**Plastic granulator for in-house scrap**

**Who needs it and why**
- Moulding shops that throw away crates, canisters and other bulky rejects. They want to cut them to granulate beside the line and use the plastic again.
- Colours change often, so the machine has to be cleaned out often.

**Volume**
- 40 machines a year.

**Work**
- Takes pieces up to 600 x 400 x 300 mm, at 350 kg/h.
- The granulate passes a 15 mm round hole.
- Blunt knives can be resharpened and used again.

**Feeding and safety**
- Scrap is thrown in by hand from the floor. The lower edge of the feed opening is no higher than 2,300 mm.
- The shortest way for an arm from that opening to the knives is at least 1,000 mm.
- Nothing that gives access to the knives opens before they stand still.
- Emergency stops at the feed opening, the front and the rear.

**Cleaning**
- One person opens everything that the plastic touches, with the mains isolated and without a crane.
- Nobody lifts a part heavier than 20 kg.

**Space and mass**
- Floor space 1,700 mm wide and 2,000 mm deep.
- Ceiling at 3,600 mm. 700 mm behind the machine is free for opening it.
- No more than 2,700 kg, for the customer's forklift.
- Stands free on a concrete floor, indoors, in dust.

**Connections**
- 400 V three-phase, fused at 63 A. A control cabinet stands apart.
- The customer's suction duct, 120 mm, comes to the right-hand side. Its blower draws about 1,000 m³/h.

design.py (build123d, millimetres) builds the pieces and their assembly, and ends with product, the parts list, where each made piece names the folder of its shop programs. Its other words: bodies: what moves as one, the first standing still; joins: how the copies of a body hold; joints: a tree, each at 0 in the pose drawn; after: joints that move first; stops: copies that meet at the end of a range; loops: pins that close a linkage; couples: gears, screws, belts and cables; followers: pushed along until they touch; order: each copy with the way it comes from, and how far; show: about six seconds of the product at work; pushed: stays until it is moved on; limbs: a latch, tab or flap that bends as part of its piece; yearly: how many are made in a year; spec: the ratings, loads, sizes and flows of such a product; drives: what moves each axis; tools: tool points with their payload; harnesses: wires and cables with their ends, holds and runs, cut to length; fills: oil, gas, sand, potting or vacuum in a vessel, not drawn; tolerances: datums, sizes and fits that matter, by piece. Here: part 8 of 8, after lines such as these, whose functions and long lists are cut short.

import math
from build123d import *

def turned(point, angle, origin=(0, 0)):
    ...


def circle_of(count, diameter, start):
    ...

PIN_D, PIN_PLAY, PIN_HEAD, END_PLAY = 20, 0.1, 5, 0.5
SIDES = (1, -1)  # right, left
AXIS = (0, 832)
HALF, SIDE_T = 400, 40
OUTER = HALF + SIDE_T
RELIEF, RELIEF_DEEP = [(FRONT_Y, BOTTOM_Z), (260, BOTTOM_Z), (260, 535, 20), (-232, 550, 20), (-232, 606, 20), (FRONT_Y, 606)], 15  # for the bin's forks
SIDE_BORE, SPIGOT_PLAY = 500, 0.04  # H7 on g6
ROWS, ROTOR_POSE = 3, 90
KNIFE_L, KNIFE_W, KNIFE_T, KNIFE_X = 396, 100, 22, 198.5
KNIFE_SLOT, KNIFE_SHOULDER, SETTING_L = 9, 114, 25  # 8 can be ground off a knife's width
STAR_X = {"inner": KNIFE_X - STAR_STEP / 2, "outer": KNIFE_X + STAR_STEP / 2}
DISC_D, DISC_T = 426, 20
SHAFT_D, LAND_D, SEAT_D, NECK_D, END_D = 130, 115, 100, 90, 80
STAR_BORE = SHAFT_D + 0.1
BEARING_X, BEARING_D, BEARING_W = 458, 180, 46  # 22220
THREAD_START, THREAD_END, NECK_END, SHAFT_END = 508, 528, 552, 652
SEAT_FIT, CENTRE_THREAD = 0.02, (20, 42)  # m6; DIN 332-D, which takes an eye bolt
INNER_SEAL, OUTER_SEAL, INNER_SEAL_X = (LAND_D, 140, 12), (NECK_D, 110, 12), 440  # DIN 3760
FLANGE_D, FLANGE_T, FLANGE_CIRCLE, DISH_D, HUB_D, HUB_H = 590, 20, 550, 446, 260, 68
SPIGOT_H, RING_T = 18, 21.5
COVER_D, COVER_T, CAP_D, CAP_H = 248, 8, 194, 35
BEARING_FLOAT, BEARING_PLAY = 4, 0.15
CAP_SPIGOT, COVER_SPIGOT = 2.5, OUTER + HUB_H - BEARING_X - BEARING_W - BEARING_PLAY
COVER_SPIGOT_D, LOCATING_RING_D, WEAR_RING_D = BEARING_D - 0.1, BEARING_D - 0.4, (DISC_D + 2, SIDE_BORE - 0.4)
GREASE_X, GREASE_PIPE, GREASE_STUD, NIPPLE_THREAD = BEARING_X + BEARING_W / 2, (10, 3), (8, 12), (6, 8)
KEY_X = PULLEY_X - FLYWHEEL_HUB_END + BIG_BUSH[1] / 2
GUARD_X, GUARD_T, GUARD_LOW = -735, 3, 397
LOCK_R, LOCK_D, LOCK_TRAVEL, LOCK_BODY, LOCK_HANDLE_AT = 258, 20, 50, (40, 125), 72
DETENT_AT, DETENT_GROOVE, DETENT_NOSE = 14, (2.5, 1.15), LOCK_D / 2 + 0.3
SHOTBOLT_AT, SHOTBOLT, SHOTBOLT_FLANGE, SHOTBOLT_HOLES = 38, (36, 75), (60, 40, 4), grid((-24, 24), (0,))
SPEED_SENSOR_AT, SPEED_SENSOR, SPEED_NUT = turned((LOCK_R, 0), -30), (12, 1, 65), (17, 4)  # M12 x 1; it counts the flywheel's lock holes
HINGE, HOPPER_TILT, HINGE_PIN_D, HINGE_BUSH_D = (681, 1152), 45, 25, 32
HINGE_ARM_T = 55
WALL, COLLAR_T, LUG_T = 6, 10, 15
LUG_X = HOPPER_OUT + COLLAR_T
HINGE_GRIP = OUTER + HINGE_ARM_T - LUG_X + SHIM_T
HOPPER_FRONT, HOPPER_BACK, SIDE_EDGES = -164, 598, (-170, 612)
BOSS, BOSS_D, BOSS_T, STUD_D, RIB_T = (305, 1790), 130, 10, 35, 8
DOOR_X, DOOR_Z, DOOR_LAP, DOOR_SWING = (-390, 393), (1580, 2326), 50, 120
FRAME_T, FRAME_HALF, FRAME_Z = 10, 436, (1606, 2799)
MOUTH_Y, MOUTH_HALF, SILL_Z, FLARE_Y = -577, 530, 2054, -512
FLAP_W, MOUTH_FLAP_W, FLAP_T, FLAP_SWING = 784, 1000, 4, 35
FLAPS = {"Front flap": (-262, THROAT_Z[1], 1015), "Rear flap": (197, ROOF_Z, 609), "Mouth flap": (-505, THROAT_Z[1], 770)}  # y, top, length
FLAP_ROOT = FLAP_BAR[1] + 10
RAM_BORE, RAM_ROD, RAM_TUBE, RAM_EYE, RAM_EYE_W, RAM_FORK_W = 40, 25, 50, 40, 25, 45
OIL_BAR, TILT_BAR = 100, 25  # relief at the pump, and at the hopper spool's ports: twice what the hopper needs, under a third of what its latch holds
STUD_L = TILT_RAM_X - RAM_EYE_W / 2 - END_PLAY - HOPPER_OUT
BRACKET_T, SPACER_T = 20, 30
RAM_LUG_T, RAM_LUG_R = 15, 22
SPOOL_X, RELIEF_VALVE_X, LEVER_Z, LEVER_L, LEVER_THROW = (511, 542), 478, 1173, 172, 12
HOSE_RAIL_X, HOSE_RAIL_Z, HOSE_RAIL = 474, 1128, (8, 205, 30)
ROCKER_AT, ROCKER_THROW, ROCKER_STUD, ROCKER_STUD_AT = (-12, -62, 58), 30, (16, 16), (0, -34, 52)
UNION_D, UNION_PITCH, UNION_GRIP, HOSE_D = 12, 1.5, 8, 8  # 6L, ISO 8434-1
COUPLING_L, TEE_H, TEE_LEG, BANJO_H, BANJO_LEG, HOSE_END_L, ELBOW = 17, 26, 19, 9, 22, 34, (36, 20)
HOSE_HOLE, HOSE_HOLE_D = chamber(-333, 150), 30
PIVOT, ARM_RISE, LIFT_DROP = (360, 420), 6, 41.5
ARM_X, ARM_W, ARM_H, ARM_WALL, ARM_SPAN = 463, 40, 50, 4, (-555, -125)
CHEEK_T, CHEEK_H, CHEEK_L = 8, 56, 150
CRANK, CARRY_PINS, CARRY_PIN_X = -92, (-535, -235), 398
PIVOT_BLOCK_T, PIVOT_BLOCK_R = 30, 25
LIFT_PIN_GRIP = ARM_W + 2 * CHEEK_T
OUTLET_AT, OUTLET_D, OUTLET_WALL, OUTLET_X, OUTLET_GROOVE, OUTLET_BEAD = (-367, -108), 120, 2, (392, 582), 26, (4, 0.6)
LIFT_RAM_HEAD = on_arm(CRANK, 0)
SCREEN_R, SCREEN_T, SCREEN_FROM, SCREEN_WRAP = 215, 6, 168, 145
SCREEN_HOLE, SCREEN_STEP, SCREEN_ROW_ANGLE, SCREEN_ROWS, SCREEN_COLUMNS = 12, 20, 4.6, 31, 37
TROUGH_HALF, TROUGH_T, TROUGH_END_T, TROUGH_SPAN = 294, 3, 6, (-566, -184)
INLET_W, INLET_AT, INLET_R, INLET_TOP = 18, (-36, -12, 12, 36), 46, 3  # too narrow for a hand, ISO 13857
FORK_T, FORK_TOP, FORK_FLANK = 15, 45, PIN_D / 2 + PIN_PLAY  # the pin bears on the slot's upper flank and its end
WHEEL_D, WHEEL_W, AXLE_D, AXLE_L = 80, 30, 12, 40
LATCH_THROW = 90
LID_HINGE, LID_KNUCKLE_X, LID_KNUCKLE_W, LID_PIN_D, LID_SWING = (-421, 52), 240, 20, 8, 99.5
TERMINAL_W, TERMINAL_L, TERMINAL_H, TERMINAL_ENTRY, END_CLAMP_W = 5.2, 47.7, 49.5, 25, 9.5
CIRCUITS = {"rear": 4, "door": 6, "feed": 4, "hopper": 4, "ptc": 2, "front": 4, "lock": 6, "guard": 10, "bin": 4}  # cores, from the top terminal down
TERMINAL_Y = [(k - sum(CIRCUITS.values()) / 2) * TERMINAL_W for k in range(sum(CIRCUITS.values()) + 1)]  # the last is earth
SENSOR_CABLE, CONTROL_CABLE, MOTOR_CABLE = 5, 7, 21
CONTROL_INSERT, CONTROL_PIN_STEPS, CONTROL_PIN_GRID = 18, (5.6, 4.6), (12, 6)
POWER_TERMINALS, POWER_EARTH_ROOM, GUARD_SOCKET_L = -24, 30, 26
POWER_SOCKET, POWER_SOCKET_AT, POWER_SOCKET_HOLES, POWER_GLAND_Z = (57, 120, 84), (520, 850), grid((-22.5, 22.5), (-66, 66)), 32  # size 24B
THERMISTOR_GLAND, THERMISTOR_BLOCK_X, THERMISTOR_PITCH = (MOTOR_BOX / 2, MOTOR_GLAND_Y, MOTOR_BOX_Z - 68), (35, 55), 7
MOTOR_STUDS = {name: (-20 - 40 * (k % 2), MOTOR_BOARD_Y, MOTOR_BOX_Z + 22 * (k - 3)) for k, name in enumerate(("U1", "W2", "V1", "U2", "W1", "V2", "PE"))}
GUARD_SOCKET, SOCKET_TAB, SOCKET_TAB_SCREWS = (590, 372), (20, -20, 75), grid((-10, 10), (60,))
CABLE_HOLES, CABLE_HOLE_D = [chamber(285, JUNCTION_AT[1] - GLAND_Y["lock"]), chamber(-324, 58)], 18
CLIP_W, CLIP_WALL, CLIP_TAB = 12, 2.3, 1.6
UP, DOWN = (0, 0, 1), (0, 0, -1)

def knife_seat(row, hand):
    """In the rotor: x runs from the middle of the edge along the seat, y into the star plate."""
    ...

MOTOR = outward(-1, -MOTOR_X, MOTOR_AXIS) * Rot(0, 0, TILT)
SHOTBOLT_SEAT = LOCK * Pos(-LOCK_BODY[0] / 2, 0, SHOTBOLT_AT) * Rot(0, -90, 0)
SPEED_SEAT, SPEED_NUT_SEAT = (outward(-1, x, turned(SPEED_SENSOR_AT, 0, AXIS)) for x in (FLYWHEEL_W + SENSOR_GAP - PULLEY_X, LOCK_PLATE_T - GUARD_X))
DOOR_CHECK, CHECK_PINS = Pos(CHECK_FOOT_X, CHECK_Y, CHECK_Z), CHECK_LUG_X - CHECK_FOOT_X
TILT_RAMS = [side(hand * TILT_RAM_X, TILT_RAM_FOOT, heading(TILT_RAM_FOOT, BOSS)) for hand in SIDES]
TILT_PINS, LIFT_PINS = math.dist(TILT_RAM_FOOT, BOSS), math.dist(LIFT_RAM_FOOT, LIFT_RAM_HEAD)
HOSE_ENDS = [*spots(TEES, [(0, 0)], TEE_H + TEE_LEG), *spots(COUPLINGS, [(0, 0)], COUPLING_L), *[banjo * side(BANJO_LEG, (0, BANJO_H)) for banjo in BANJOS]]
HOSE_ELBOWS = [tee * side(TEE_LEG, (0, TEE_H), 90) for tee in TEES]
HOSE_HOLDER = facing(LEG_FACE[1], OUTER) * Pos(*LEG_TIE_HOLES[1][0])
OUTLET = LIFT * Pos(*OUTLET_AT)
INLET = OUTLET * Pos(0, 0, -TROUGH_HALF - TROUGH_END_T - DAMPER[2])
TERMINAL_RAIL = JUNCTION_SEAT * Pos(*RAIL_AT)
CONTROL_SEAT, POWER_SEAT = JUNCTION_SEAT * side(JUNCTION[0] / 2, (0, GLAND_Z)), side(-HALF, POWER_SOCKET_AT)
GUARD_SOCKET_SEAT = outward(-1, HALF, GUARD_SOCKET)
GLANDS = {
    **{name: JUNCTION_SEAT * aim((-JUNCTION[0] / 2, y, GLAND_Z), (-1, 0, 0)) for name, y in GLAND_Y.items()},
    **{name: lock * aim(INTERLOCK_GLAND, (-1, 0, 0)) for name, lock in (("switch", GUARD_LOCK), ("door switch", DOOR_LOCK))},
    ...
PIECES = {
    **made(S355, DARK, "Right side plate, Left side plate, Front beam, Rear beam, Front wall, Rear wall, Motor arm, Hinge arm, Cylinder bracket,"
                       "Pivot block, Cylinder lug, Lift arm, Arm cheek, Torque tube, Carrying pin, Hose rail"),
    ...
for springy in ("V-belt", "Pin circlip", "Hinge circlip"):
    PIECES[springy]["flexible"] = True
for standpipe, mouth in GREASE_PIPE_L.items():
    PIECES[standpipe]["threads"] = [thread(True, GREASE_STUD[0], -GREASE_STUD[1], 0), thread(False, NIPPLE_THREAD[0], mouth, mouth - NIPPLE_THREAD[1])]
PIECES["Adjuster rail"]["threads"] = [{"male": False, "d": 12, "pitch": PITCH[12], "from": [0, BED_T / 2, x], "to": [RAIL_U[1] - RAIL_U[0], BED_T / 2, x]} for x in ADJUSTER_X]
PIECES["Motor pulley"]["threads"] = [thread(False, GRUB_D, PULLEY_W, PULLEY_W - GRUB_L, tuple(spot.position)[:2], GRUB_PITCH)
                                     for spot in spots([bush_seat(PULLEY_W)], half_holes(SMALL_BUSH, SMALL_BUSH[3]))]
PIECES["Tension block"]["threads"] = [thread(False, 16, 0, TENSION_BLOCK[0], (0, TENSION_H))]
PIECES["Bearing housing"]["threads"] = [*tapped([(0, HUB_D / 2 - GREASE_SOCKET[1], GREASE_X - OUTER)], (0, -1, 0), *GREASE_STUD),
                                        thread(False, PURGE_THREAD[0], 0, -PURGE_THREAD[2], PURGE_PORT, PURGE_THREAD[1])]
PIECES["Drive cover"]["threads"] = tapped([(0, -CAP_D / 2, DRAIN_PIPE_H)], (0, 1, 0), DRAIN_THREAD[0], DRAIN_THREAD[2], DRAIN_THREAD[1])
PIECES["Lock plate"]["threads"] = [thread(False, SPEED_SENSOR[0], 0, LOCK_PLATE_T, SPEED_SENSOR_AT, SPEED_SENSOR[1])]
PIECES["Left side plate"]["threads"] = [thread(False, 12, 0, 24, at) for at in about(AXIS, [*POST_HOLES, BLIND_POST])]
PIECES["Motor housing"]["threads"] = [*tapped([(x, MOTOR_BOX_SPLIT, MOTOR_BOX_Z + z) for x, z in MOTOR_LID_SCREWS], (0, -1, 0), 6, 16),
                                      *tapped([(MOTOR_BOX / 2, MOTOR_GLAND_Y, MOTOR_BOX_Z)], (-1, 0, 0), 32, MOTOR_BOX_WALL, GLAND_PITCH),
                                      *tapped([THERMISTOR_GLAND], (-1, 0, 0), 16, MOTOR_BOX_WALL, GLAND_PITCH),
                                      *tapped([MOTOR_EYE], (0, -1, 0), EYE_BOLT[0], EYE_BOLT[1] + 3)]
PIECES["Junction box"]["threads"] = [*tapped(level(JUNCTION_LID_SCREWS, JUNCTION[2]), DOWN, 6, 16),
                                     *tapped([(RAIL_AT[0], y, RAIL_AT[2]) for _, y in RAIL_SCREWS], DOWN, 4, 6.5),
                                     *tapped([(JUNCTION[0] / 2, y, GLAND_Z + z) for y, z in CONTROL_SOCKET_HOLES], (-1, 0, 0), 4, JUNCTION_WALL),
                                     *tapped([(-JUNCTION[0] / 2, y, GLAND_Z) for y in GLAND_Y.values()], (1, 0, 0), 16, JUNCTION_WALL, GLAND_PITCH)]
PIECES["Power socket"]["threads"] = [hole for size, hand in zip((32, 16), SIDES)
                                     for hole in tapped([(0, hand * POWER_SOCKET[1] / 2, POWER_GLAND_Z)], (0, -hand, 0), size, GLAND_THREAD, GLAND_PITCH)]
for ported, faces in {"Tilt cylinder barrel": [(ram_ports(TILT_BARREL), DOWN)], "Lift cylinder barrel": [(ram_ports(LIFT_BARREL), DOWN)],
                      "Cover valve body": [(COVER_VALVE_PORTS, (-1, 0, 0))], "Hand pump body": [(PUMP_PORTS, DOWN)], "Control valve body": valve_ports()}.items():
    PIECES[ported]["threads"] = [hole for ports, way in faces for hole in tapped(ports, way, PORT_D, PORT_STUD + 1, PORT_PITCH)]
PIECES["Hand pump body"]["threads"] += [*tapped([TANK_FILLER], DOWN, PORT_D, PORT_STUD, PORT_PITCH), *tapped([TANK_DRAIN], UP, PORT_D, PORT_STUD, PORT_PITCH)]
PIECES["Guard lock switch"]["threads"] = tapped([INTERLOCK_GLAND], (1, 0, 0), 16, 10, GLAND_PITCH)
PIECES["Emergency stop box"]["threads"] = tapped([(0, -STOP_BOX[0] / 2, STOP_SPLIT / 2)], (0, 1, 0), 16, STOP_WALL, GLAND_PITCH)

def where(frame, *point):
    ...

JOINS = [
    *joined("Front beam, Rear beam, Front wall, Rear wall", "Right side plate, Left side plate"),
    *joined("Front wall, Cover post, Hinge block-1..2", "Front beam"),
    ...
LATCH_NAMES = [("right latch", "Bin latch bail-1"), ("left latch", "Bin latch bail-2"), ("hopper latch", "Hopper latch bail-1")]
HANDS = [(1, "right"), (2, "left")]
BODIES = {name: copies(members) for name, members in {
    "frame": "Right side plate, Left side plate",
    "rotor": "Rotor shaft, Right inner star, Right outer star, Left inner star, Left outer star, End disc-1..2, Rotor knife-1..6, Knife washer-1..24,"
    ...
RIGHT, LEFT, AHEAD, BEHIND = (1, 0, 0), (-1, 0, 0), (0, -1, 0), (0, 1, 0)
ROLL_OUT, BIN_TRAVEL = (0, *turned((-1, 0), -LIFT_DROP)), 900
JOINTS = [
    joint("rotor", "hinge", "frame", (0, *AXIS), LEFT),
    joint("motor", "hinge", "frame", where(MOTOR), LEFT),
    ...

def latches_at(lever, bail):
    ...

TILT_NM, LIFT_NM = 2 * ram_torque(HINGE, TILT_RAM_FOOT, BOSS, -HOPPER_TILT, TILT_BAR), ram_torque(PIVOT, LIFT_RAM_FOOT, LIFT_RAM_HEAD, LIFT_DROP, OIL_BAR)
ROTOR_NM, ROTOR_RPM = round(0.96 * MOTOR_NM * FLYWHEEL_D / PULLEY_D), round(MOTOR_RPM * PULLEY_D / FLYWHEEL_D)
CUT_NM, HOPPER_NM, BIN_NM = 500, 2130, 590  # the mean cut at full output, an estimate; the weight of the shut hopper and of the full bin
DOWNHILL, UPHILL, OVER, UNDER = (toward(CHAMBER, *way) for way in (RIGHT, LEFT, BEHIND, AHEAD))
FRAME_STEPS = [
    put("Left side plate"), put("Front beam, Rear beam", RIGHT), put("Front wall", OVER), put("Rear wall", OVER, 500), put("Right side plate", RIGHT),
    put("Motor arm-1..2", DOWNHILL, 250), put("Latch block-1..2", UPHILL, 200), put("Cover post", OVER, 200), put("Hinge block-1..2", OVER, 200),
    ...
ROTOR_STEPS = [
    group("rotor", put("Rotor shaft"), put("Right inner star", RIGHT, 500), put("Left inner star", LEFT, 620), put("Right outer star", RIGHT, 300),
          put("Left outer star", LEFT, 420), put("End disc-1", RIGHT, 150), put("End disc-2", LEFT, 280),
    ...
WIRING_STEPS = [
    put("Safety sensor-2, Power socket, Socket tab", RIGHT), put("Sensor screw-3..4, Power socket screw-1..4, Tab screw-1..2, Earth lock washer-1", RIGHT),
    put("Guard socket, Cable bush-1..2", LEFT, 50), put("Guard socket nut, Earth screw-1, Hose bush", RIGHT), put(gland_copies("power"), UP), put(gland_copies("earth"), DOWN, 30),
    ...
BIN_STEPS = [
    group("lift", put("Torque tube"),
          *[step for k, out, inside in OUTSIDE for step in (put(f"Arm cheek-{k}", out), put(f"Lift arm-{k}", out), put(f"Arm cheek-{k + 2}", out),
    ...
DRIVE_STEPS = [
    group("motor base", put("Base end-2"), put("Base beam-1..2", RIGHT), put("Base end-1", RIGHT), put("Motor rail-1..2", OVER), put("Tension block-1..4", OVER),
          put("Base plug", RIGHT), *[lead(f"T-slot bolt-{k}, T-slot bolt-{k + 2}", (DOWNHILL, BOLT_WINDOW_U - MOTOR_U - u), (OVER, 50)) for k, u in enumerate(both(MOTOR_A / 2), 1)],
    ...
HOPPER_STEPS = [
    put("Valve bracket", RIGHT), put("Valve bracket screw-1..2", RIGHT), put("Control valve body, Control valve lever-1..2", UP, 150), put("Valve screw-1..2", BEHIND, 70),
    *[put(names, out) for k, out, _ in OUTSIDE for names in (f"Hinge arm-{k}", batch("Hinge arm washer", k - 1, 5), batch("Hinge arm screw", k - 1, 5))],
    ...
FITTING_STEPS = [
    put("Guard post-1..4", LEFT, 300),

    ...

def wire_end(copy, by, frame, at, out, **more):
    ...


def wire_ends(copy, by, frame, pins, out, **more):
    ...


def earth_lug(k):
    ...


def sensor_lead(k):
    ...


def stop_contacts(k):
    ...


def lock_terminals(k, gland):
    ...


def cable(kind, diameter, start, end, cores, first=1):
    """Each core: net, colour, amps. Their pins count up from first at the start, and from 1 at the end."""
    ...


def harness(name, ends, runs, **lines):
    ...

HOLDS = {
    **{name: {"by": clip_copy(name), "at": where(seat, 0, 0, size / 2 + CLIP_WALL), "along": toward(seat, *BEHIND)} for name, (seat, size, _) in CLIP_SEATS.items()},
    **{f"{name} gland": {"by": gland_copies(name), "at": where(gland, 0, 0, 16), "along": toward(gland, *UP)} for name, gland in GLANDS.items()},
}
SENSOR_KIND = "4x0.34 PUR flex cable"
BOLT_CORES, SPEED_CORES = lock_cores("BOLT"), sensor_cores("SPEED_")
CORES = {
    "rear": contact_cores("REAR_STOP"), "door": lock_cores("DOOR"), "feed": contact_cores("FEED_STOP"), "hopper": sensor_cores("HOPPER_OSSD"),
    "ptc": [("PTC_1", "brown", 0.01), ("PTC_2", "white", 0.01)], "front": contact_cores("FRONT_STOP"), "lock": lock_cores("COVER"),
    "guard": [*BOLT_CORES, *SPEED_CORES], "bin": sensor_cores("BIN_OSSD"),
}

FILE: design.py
TERMINAL_CORES = [(circuit, *core) for circuit in CIRCUITS for core in CORES[circuit]]


def terminals(circuit):
    numbers = [k for k, core in enumerate(TERMINAL_CORES) if core[0] == circuit]
    pins = {pin + 1: (-TERMINAL_L / 2, TERMINAL_Y[k], TERMINAL_ENTRY) for pin, k in enumerate(numbers)}
    return wire_ends(f"Terminal-{numbers[1] + 1}", "ferrule", TERMINAL_RAIL, pins, LEFT)


POWER_PINS = {k + 1: (x, POWER_TERMINALS, POWER_GLAND_Z + z) for k, (x, z) in enumerate([*circle_of(6, 26, 0), (0, 0)])}
CONTROL_PINS = {k + 1: (pin.position.X, pin.position.Y, -CONTROL_INSERT) for k, pin in zip(range(len(TERMINAL_Y)), GridLocations(*CONTROL_PIN_STEPS, *CONTROL_PIN_GRID))}
HARNESSES = [
    harness("Motor", {"inlet": wire_ends("Power socket-1", "ferrule", POWER_SEAT, POWER_PINS, BEHIND),
                      "motor": wire_ends("Motor terminal board-1", "ring M8", MOTOR, dict(enumerate(MOTOR_STUDS.values(), 1)), RIGHT, row=OVER)},
            [["inlet", 95, "power gland", 520, "motor gland", 151, "motor"]],
            cables=[cable("7x10 cable", MOTOR_CABLE, "inlet", "motor", [(net, "green-yellow") if net == "PE" else (net, "black", 32) for net in MOTOR_STUDS])]),
    harness("Frame earth", {"inlet": wire_end("Power socket-1", "ferrule", GLANDS["earth"], (0, 0, -POWER_EARTH_ROOM), UP), "frame": earth_lug(0)},
            [["inlet", 43, "earth gland", 115, "frame"]], wires=[["PE", "inlet.1", "frame.1", "16 mm2 green-yellow"]]),
    harness("Hopper earth", {"frame": earth_lug(1), "hopper": earth_lug(2)},
            [["frame", 56, "earth 1", 380, "earth 2", 56, "hopper"]], wires=[["PE", "frame.1", "hopper.1", "6 mm2 green-yellow flex"]]),
    harness("Control inlet", {"box": wire_ends(f"Terminal-{len(TERMINAL_Y) // 2 + 1}", "ferrule", TERMINAL_RAIL, {k + 1: (TERMINAL_L / 2, y, TERMINAL_ENTRY) for k, y in enumerate(TERMINAL_Y)}, RIGHT),
                              "inlet": wire_ends("Control socket-1", "ferrule", CONTROL_SEAT, CONTROL_PINS, DOWN)},
            [["box", 100, "inlet"]],
            wires=[*[[net, f"box.{k}", f"inlet.{k}", "0.5 mm2 blue", amps] for k, (_, net, _, amps) in enumerate(TERMINAL_CORES, 1)],
                   ["PE", f"box.{len(TERMINAL_Y)}", f"inlet.{len(TERMINAL_Y)}", "1.5 mm2 green-yellow"]]),
    harness("Hopper side", {"box": terminals("hopper"), "sensor": sensor_lead(0), "stop terminals": terminals("feed"), "button": stop_contacts(0)},
            [["box", 76, "hopper gland", 110, "hopper 1", 110, "side 1", 450, "side 2", 160, "side 3", 190, [-LUG_X, SIDE_EDGES[1] + 10, 1450],
              "side 4", 231, "side 5", 231, "side 6", 185, "hopper 2", 205, "sensor"],
             ["stop terminals", 75, "feed gland", 110, "feed 1", 110, "side 1"],
             ["side 6", 205, "feed 2", 230, "feed 3", 290, [-FRAME_HALF - 8, HOPPER_FRONT, 1905], "feed 4", 135, "feed stop gland", 38, "button"]],
            cables=[cable(SENSOR_KIND, SENSOR_CABLE, "box", "sensor", CORES["hopper"]), cable(SENSOR_KIND, SENSOR_CABLE, "stop terminals", "button", CORES["feed"])]),
    harness("Rear stop", {"box": terminals("rear"), "button": stop_contacts(1)},
            [["box", 75, "rear gland", 110, "rear 1", 405, "rear 2", 210, "rear 3", 161, "rear 4", 161, "rear 5", 73, "rear stop gland", 38, "button"]],
            cables=[cable(SENSOR_KIND, SENSOR_CABLE, "box", "button", CORES["rear"])]),
    harness("Door lock", {"box": terminals("door"), "switch": lock_terminals(1, "door switch")},
            [["box", 75, "door gland", 110, "door 1", 106, "door 2", 400, "door 3", 175, "door 4", 93, "door switch gland", 48, "switch"]],
            cables=[cable("6x0.5 PUR flex cable", CONTROL_CABLE, "box", "switch", CORES["door"])]),
    harness("Bin sensor", {"box": terminals("bin"), "sensor": sensor_lead(1)},
            [["box", 75, "bin gland", 110, "bin 1", 106, "bin 2", 255, "bin 3", 121, "bin 4", 121, "bin 5", 105, "bin 6",
              150, [SENSOR_CABLE - HALF, RELIEF[1][0], 516], "bin 7", 101, "bin 8", 114, "bin 9", 90, "sensor"]],
            cables=[cable(SENSOR_KIND, SENSOR_CABLE, "box", "sensor", CORES["bin"])]),
    harness("Thermistors", {"box": terminals("ptc"), "motor": wire_end("Motor thermistor block-1", "ferrule", MOTOR, (THERMISTOR_BLOCK_X[1], *THERMISTOR_GLAND[1:]), RIGHT,
                                                                       row=RIGHT, pitch=THERMISTOR_PITCH)},
            [["box", 79, "ptc gland", 110, "ptc 1", 648, "thermistor gland", 61, "motor"]], cables=[cable("2x0.5 screened PUR cable", SENSOR_CABLE, "box", "motor", CORES["ptc"])]),
    harness("Front", {"box": terminals("lock"), "switch": lock_terminals(0, "switch"), "stop terminals": terminals("front"), "button": stop_contacts(2)},
            [["box", 84, "lock gland", 110, "lock 1", 106, "lock 2", 360, *[[x, *CABLE_HOLES[0]] for x in (-HALF, -OUTER)],
              "lock 3", 122, "lock 4", 112, "lock 5", 147, "lock 6", 116, "lock 7", 310, *[[x, *CABLE_HOLES[1]] for x in (-OUTER, -HALF)],
              "lock 8", 141, "lock 9", 71, "lock 10", 126, "switch gland", 48, "switch"],
             ["stop terminals", 83, "front gland", 110, "front 1", 115, "lock 2"], ["lock 10", 146, "front 2", 131, "front 3", 90, "front stop gland", 38, "button"]],
            cables=[cable("6x0.5 PUR cable", CONTROL_CABLE, "box", "switch", CORES["lock"]), cable(SENSOR_KIND, SENSOR_CABLE, "stop terminals", "button", CORES["front"])]),
    harness("Guard feed", {"box": terminals("guard"), "socket": wire_end("Guard socket-1", "mould", GUARD_SOCKET_SEAT, (0, 0, -GUARD_SOCKET_L), DOWN)},
            [["box", 77, "guard gland", 110, "guard 1", 106, "guard 2", 262, "guard 3", 121, "guard 4", 121, "guard 5",
              133, "guard 6", 73, "guard 7", 146, "socket"]],
            cables=[cable("10x0.25 PUR cable", CONTROL_CABLE, "box", "socket", CORES["guard"])]),
    harness("Belt guard", {"plug": wire_end("Guard socket-1", "M12 12", GUARD_SOCKET_SEAT, (0, 0, 4), UP),
                           "bolt": wire_end("Shotbolt body-1", "lead", SHOTBOLT_SEAT, (0, 0, SHOTBOLT[1]), UP),
                           "sensor": wire_end("Speed sensor-1", "lead", SPEED_SEAT, (0, 0, SPEED_SENSOR[2]), UP)},
            [["plug", 125, "pair 4", 122, "pair 3", 148, [GUARD_X - 12, GUARD_SOCKET[0], GUARD_LOW - 12], "pair 2", 112, "pair 1", 215, "bolt 1", 180, "bolt"],
             ["pair 1", 135, "speed 1", 140, "speed 2", 150, "sensor"]],
            cables=[cable("6x0.25 PUR cable", SENSOR_CABLE, "plug", "bolt", BOLT_CORES), cable(SENSOR_KIND, SENSOR_CABLE, "plug", "sensor", SPEED_CORES, len(BOLT_CORES) + 1)]),
]


# ---- Oil lines: from the pump through the cover valve to the control valve, and back. The inner spool feeds both tilt cylinders through tees, the outer one the lift.
# While the latch cover is locked no oil reaches the counterbalance valves' pilots, so that hopper and bin stay shut, latched or not.
def hose_ends(name, part, first, kind="Hose end"):
    """Two fittings of a unit, in the order of their copies."""
    frames, tip, out = (HOSE_ENDS, (0, 0, HOSE_END_L), UP) if kind == "Hose end" else (HOSE_ELBOWS, (ELBOW[0], 0, ELBOW[1]), RIGHT)
    return {f"{name} {line}": wire_end(part, "fitting", frames[k - 1], tip, out, drawn=f"{kind}-{k}") for k, line in enumerate("AB", first)}


def hose(start, end):
    return {"kind": "black hydraulic hose DN4, thermoplastic, 250 bar", "d": HOSE_D, "from": start, "to": end}


def hose_pair(name, valve, far, *runs):
    return harness(name, {**valve, **far}, list(runs), cables=list(map(hose, valve, far)))


HOLDS.update({
    **{f"rail tie {line}": {"tie": "Hose rail-1", "at": [HOSE_RAIL_X + HOSE_RAIL[0] + HOSE_D / 2 + 0.3, y, HOSE_RAIL_Z + HOSE_RAIL[2] / 2], "along": [0, *turned((1, 0), 35)]}
       for line, y in zip("AB", (-225, -195))},
    "leg": {"by": "Hose holder-1", "at": where(HOSE_HOLDER, 0, 0, HOSE_D + CLIP_WALL), "along": UP},
    "bush": {"at": [OUTER, *HOSE_HOLE], "along": RIGHT},
})
VALVE_COPY = "Control valve body-1"
HOSES = [
    harness("Pump hoses", {**hose_ends("valve", VALVE_COPY, 5), **hose_ends("pump", "Hand pump body-1", 7), **hose_ends("cover", "Cover valve body-1", 9)},
            [["cover A", 145, "bush", 167, "cover 1", 165, "pump 1", 141, "pump 2", 280, "pump A"],
             ["cover B", 145, "bush"], ["cover 1", 135, "valve A"], ["valve B", 210, "pump 1"], ["pump 2", 295, "pump B"]],
            cables=[hose("pump A", "cover A"), hose("cover B", "valve A"), hose("valve B", "pump B")]),
    hose_pair("Right tilt hoses", hose_ends("valve", VALVE_COPY, 1), hose_ends("ram", "Tilt holding valve-1", 11),
              ["valve A", 80, "rail tie A", 215, "ram A"], ["valve B", 122, "rail tie B", 240, "ram B"]),
    hose_pair("Left tilt hoses", hose_ends("valve", VALVE_COPY, 1, "Hose elbow"), hose_ends("ram", "Tilt holding valve-2", 13),
              ["valve A", 165, "right top", 181, "cross 1", 181, "cross 2", 141, "cross 3", 181, "cross 4", 181, "left top", 218, "ram A"],
              ["valve B", 190, "right top"], ["left top", 253, "ram B"]),
    hose_pair("Lift hoses", hose_ends("valve", VALVE_COPY, 3), hose_ends("ram", "Lift holding valve-1", 15),
              ["valve A", 278, "lift 1", 218, "lift 2", 224, "lift 3", 190, "lift 4", 171, "lift 5", 290, "leg", 190, "ram A"],
              ["valve B", 245, "lift 1"], ["leg", 150, "ram B"]),
]


# ---- Tolerances
def round_fit(point, size, **more):
    return {"at": list(point), "size": size, **more}


def level_face(point, place):
    return {"at": list(point), "place": place}


def toleranced(datums, *features):
    return {"general": "ISO 2768-mK", "datums": [list(point) for point in datums], "features": list(features)}


def star_seats(hand, place):
    """Seats and shoulders, from the bore: they put the preset knives on one circle."""
    seats, z = [Pos(0, 0, -hand * STAR_X[place]) * knife_seat(row, hand) for row in range(ROWS)], hand * (STAR_X[place] - KNIFE_X)
    faces = [level_face(where(seat, *at, z), 0.04) for seat in seats for at in ((KNIFE_W, 0), (KNIFE_SHOULDER, -KNIFE_T / 2))]
    return toleranced([(STAR_BORE / 2, 0, 0)], round_fit((STAR_BORE / 2, 0, 0), "H9"), *faces)


def diameters(z, *fits):
    """Each fit is a diameter about the piece's axis and its class; the first is the datum."""
    return toleranced([(fits[0][0] / 2, 0, z)], *[round_fit((diameter / 2, 0, z), size) for diameter, size in fits])


JOURNALS = [((SEAT_D + SEAT_FIT) / 2, 0, hand * GREASE_X) for hand in SIDES]
SHOULDERS = [(SEAT_D / 2 + 4, 0, hand * BEARING_X) for hand in SIDES]
SPIGOT = ((SIDE_BORE - SPIGOT_PLAY) / 2, 0, -SPIGOT_H / 2)
TOLERANCES = {
    "Rotor shaft": toleranced([*JOURNALS, SHOULDERS[1]], *[round_fit(at, [-0.007, 0.015], ra=0.8) for at in JOURNALS],  # m6
                              *[round_fit((LAND_D / 2, 0, hand * INNER_SEAL_X), "h9", ra=0.4) for hand in SIDES], round_fit((NECK_D / 2, 0, -THREAD_END - 10), "h9", ra=0.4),
                              round_fit((SHAFT_D / 2, 0, 0), "h9"), round_fit((-END_D / 2, 0, KEY_X), "h8", position=0.05), *[level_face(at, 0.05) for at in SHOULDERS]),
    "Bearing housing": toleranced([(FLANGE_D / 2 - 5, 0, 0), SPIGOT], round_fit(SPIGOT, "js6"),  # g6 on the bore's size
                                  round_fit((BEARING_D / 2, 0, HUB_H - 10), "H7", position=0.05, ra=1.6), round_fit((INNER_SEAL[1] / 2, 0, INNER_SEAL[2] / 2), "H8"),
                                  level_face((BEARING_D / 2 - 5, 0, BEARING_X - BEARING_FLOAT - OUTER), 0.03), level_face((BEARING_D / 2 + 5, 0, HUB_H), 0.03)),
    "Drive cover": toleranced([(COVER_D / 2 - 3, 0, 0)], round_fit((OUTER_SEAL[1] / 2, 0, CAP_H - 5), "H8", position=0.05), level_face((BEARING_D / 2 - 4, 0, -COVER_SPIGOT), 0.03),
                              round_fit((COVER_SPIGOT_D / 2, 0, -1), "h8")),
    "Bearing cap": diameters(-1, (COVER_SPIGOT_D, "h8")),
    "End disc": diameters(DISC_T / 2, (STAR_BORE, "H9"), (DISC_D, "h11")),
    "Wear ring": diameters(RING_T / 2, (WEAR_RING_D[1], "h9"), (WEAR_RING_D[0], "H11")),
    "Hinge pin": diameters(HINGE_GRIP / 2, (HINGE_PIN_D - PIN_PLAY, "h9")),
    **{name: diameters(z, (PIN_D - PIN_PLAY, "h9")) for name, z in (("Fork pin", RAM_FORK_W / 2), ("Lift pin", LIFT_PIN_GRIP / 2))},
    "Boss stud": toleranced([(STUD_D / 2, 0, BOSS_T)], round_fit((STUD_D / 2, 0, BOSS_T), "h11"), round_fit(((PIN_D - PIN_PLAY) / 2, 0, STUD_L + RAM_EYE_W / 2), "h9")),
    "Carrying pin": toleranced([(PIN_D / 2, 0, ARM_X - CARRY_PIN_X)], *[round_fit((PIN_D / 2, 0, z), "h9") for z in (FORK_T / 2, ARM_X - CARRY_PIN_X)]),
    **{name: diameters(thick / 2, (PIN_D, "H9")) for name, thick in (("Cylinder bracket", BRACKET_T), ("Pivot block", PIVOT_BLOCK_T), ("Cylinder lug", RAM_LUG_T), ("Arm cheek", CHEEK_T))},
    "Lock bolt": diameters(0, (LOCK_D - PIN_PLAY, "h9")), "Lock housing": diameters(DETENT_AT, (LOCK_D, "H9")),
    "Locating ring": toleranced([(BEARING_D / 2 - 4, 0, 0)], level_face((BEARING_D / 2 - 4, 0, BEARING_FLOAT), 0.02),
                                round_fit((LOCATING_RING_D / 2, 0, BEARING_FLOAT / 2), "h12")),
    **{f"{name} side plate": toleranced([(FLANGE_D / 2 - 5, 0, face)], round_fit((SIDE_BORE / 2, 0, SIDE_T / 2), "H7")) for name, face in (("Right", SIDE_T), ("Left", 0))},
    "Hinge arm": toleranced([(-HINGE_PIN_D, 0, 0)], round_fit((0, 0, HINGE_ARM_T / 2), "H7")),
    "Hopper lug": toleranced([(-HINGE_BUSH_D, 0, 0)], round_fit((0, 0, LUG_T / 2), "H7")),
    "Rotor knife": toleranced([(KNIFE_W / 2, 0, 0), (KNIFE_W, -KNIFE_T / 2, 0)], level_face((KNIFE_W / 2, -KNIFE_T, 0), 0.02)),  # a set weighs alike
    **{f"{name} {place} star": star_seats(hand, place) for name, hand in zip(("Right", "Left"), SIDES) for place in STAR_X},
}


product = {
    "name": "Plastic granulator",
    "yearly": 40,
    "pieces": PIECES,
    "bodies": BODIES,
    "joins": JOINS,
    "joints": JOINTS,
    "stops": [
        {"joint": "hopper", "at": 0, "between": ["Collar side-1", "Right side plate-1"]},
        {"joint": "hopper", "at": HOPPER_TILT, "between": ["Tilt cylinder rod-1", "Tilt cylinder barrel-1"]},
        {"joint": "lift", "at": 0, "between": ["Bin front-1", "Adjuster rail-1"]},
        {"joint": "bin", "at": 0, "between": ["Bin fork-1", "Carrying pin-1"]},
        {"joint": "latch cover", "at": 0, "between": ["Latch cover-1", "Cover post-1"]},
        {"joint": "latch cover", "at": LID_SWING, "between": ["Cover handle-1", "Front beam-1"]},
        {"joint": "cleaning door", "at": 0, "between": ["Cleaning door-1", "Hopper back-1"]},
        {"joint": "cleaning door", "at": DOOR_SWING, "between": ["Door check rod-1", "Door check barrel-1"]},
        *[{"joint": "rotor lock", "at": at, "between": ["Lock handle-1", "Lock housing-1"]} for at in (0, LOCK_TRAVEL)],
    ],
    "loops": [*[{"between": [f"{hand} tilt rod", "hopper"], "at": where(ram, TILT_PINS, 0, 0), "axis": RIGHT} for (_, hand), ram in zip(HANDS, TILT_RAMS)],
              {"between": ["lift rod", "lift"], "at": (ARM_X, *LIFT_RAM_HEAD), "axis": RIGHT},
              {"between": ["door check rod", "cleaning door"], "at": where(DOOR_CHECK, CHECK_PINS, 0, 0), "axis": UP}],
    "couples": [{"follows": "motor", "drive": "rotor", "between": ["Motor pulley-1", "Flywheel-1"], "belt": "V-belt-1"}],  # the motor drives, by five belts
    "followers": [*[{"joint": f"{name} bail", "between": [bail, f"Latch catch-{k + 1}"], "pushed": True} for k, (name, bail) in enumerate(LATCH_NAMES)],
                  {"joint": "detent", "between": ["Plunger ball-1", "Lock bolt-1"], "toward": -1},
                  {"joint": "cover valve", "between": ["Cover valve tappet-1", "Latch cover-1"], "toward": 1}],
    "limbs": [{"name": name.lower(), "of": f"{name}-1", "box": [[-FLAP_W / 2 - 1, -length - 1, -1], [FLAP_W / 2 + 1, -FLAP_ROOT, FLAP_T + 1]],
               "at": [0, y + FLAP_T / 2, top - FLAP_ROOT], "axis": RIGHT, "range": [0, FLAP_SWING], **({"after": {"front flap": FLAP_SWING}} if name == "Mouth flap" else {})}
              for name, (y, top, length) in FLAPS.items()],
    "drives": [  # both tilt cylinders move the hopper, at the hand pump's pace; the counterbalance valves are their brakes
        {"joint": "rotor", "by": ["Motor housing-1", "Motor shaft-1"], "rated": ROTOR_NM, "peak": 2.5 * ROTOR_NM, "speed": 6 * ROTOR_RPM, "brake": False},
        {"joint": "hopper", "by": ["Tilt cylinder barrel-1", "Tilt cylinder rod-1"], "rated": TILT_NM, "peak": TILT_NM, "speed": 1, "brake": True},
        {"joint": "lift", "by": ["Lift cylinder barrel-1", "Lift cylinder rod-1"], "rated": LIFT_NM, "peak": LIFT_NM, "speed": 10, "brake": True},
    ],
    "tools": [{"on": "Screen-1", "at": [0, 0, AXIS[1] - SCREEN_R], "payload_kg": 25}],  # a chamber full of scrap
    "fills": [{"in": "Hand pump body-1", "of": "mineral oil", "litres": 2.5}],
    "harnesses": [*HARNESSES, *HOSES],
    "tolerances": TOLERANCES,
    "order": [*FRAME_STEPS, *ROTOR_STEPS, *WIRING_STEPS, *BIN_STEPS, *DRIVE_STEPS, *HOPPER_STEPS, *FITTING_STEPS],

    "show": [
        {"move": {"rotor": 1080, "mouth flap": 30, "front flap": 25, "rear flap": 15}, "seconds": 1.8, "steady": True},
        {"move": {"cover knob": 360, "mouth flap": 0, "front flap": 0, "rear flap": 0}, "seconds": 0.3},
        {"move": {"latch cover": LID_SWING}, "seconds": 0.5},
        {"move": latches_at(LATCH_THROW / 2, LATCH_THROW / 2 - 8), "seconds": 0.25},
        {"move": latches_at(LATCH_THROW, LATCH_THROW), "seconds": 0.25},
        {"move": {"hopper": HOPPER_TILT, "lift": LIFT_DROP, "hopper lever": -LEVER_THROW, "lift lever": LEVER_THROW, "pump rocker": ROCKER_THROW}, "seconds": 1.6},
        {"move": {"bin": BIN_TRAVEL, "hopper lever": 0, "lift lever": 0, "pump rocker": 0,
                  **dict.fromkeys(("right wheel", "left wheel", "castor wheel"), round(math.degrees(2 * BIN_TRAVEL / WHEEL_D)))}, "seconds": 0.9},
        {"move": {"rotor": 1440}, "seconds": 1},
    ],
    "spec": {
        "grams": 2300000,
        "size": [1500, 1800, 2800],
        "volts": 400, "watts": 30000, "rpm": ROTOR_RPM,
        "mates": [["Motor rail-1", "T-slot 18"], ["Rotor shaft-1", "keyed shaft 80"], ["Flywheel-1", "taper hub 3535"]],
        "work": [{"drive": axis, "by": by, "out": axis, "travel": travel, "newtons": 1000 * needed, "rated": 1000 * rated} for axis, by, travel, needed, rated in (
            ("rotor", "motor", 360, CUT_NM, ROTOR_NM), ("hopper", "fluid", HOPPER_TILT, HOPPER_NM, TILT_NM), ("lift", "fluid", LIFT_DROP, BIN_NM, LIFT_NM))],
        "loads": [{"joint": "rotor", "newton_metres": ROTOR_NM}, *[{"in": f"{ram} cylinder barrel-1", "bar": OIL_BAR} for ram in ("Tilt", "Lift")]],
        "flows": [{"of": "air", "bar": 0, "in": mouth, "out": where(OUTLET, 0, 0, sum(OUTLET_X) / 2), "bore": SCREEN_HOLE - 2}  # sucks the granulate out
                  for mouth in ([0, 0, SILL_Z], where(INLET, INLET_AT[1], -INLET_R, TROUGH_END_T))],
    },
}
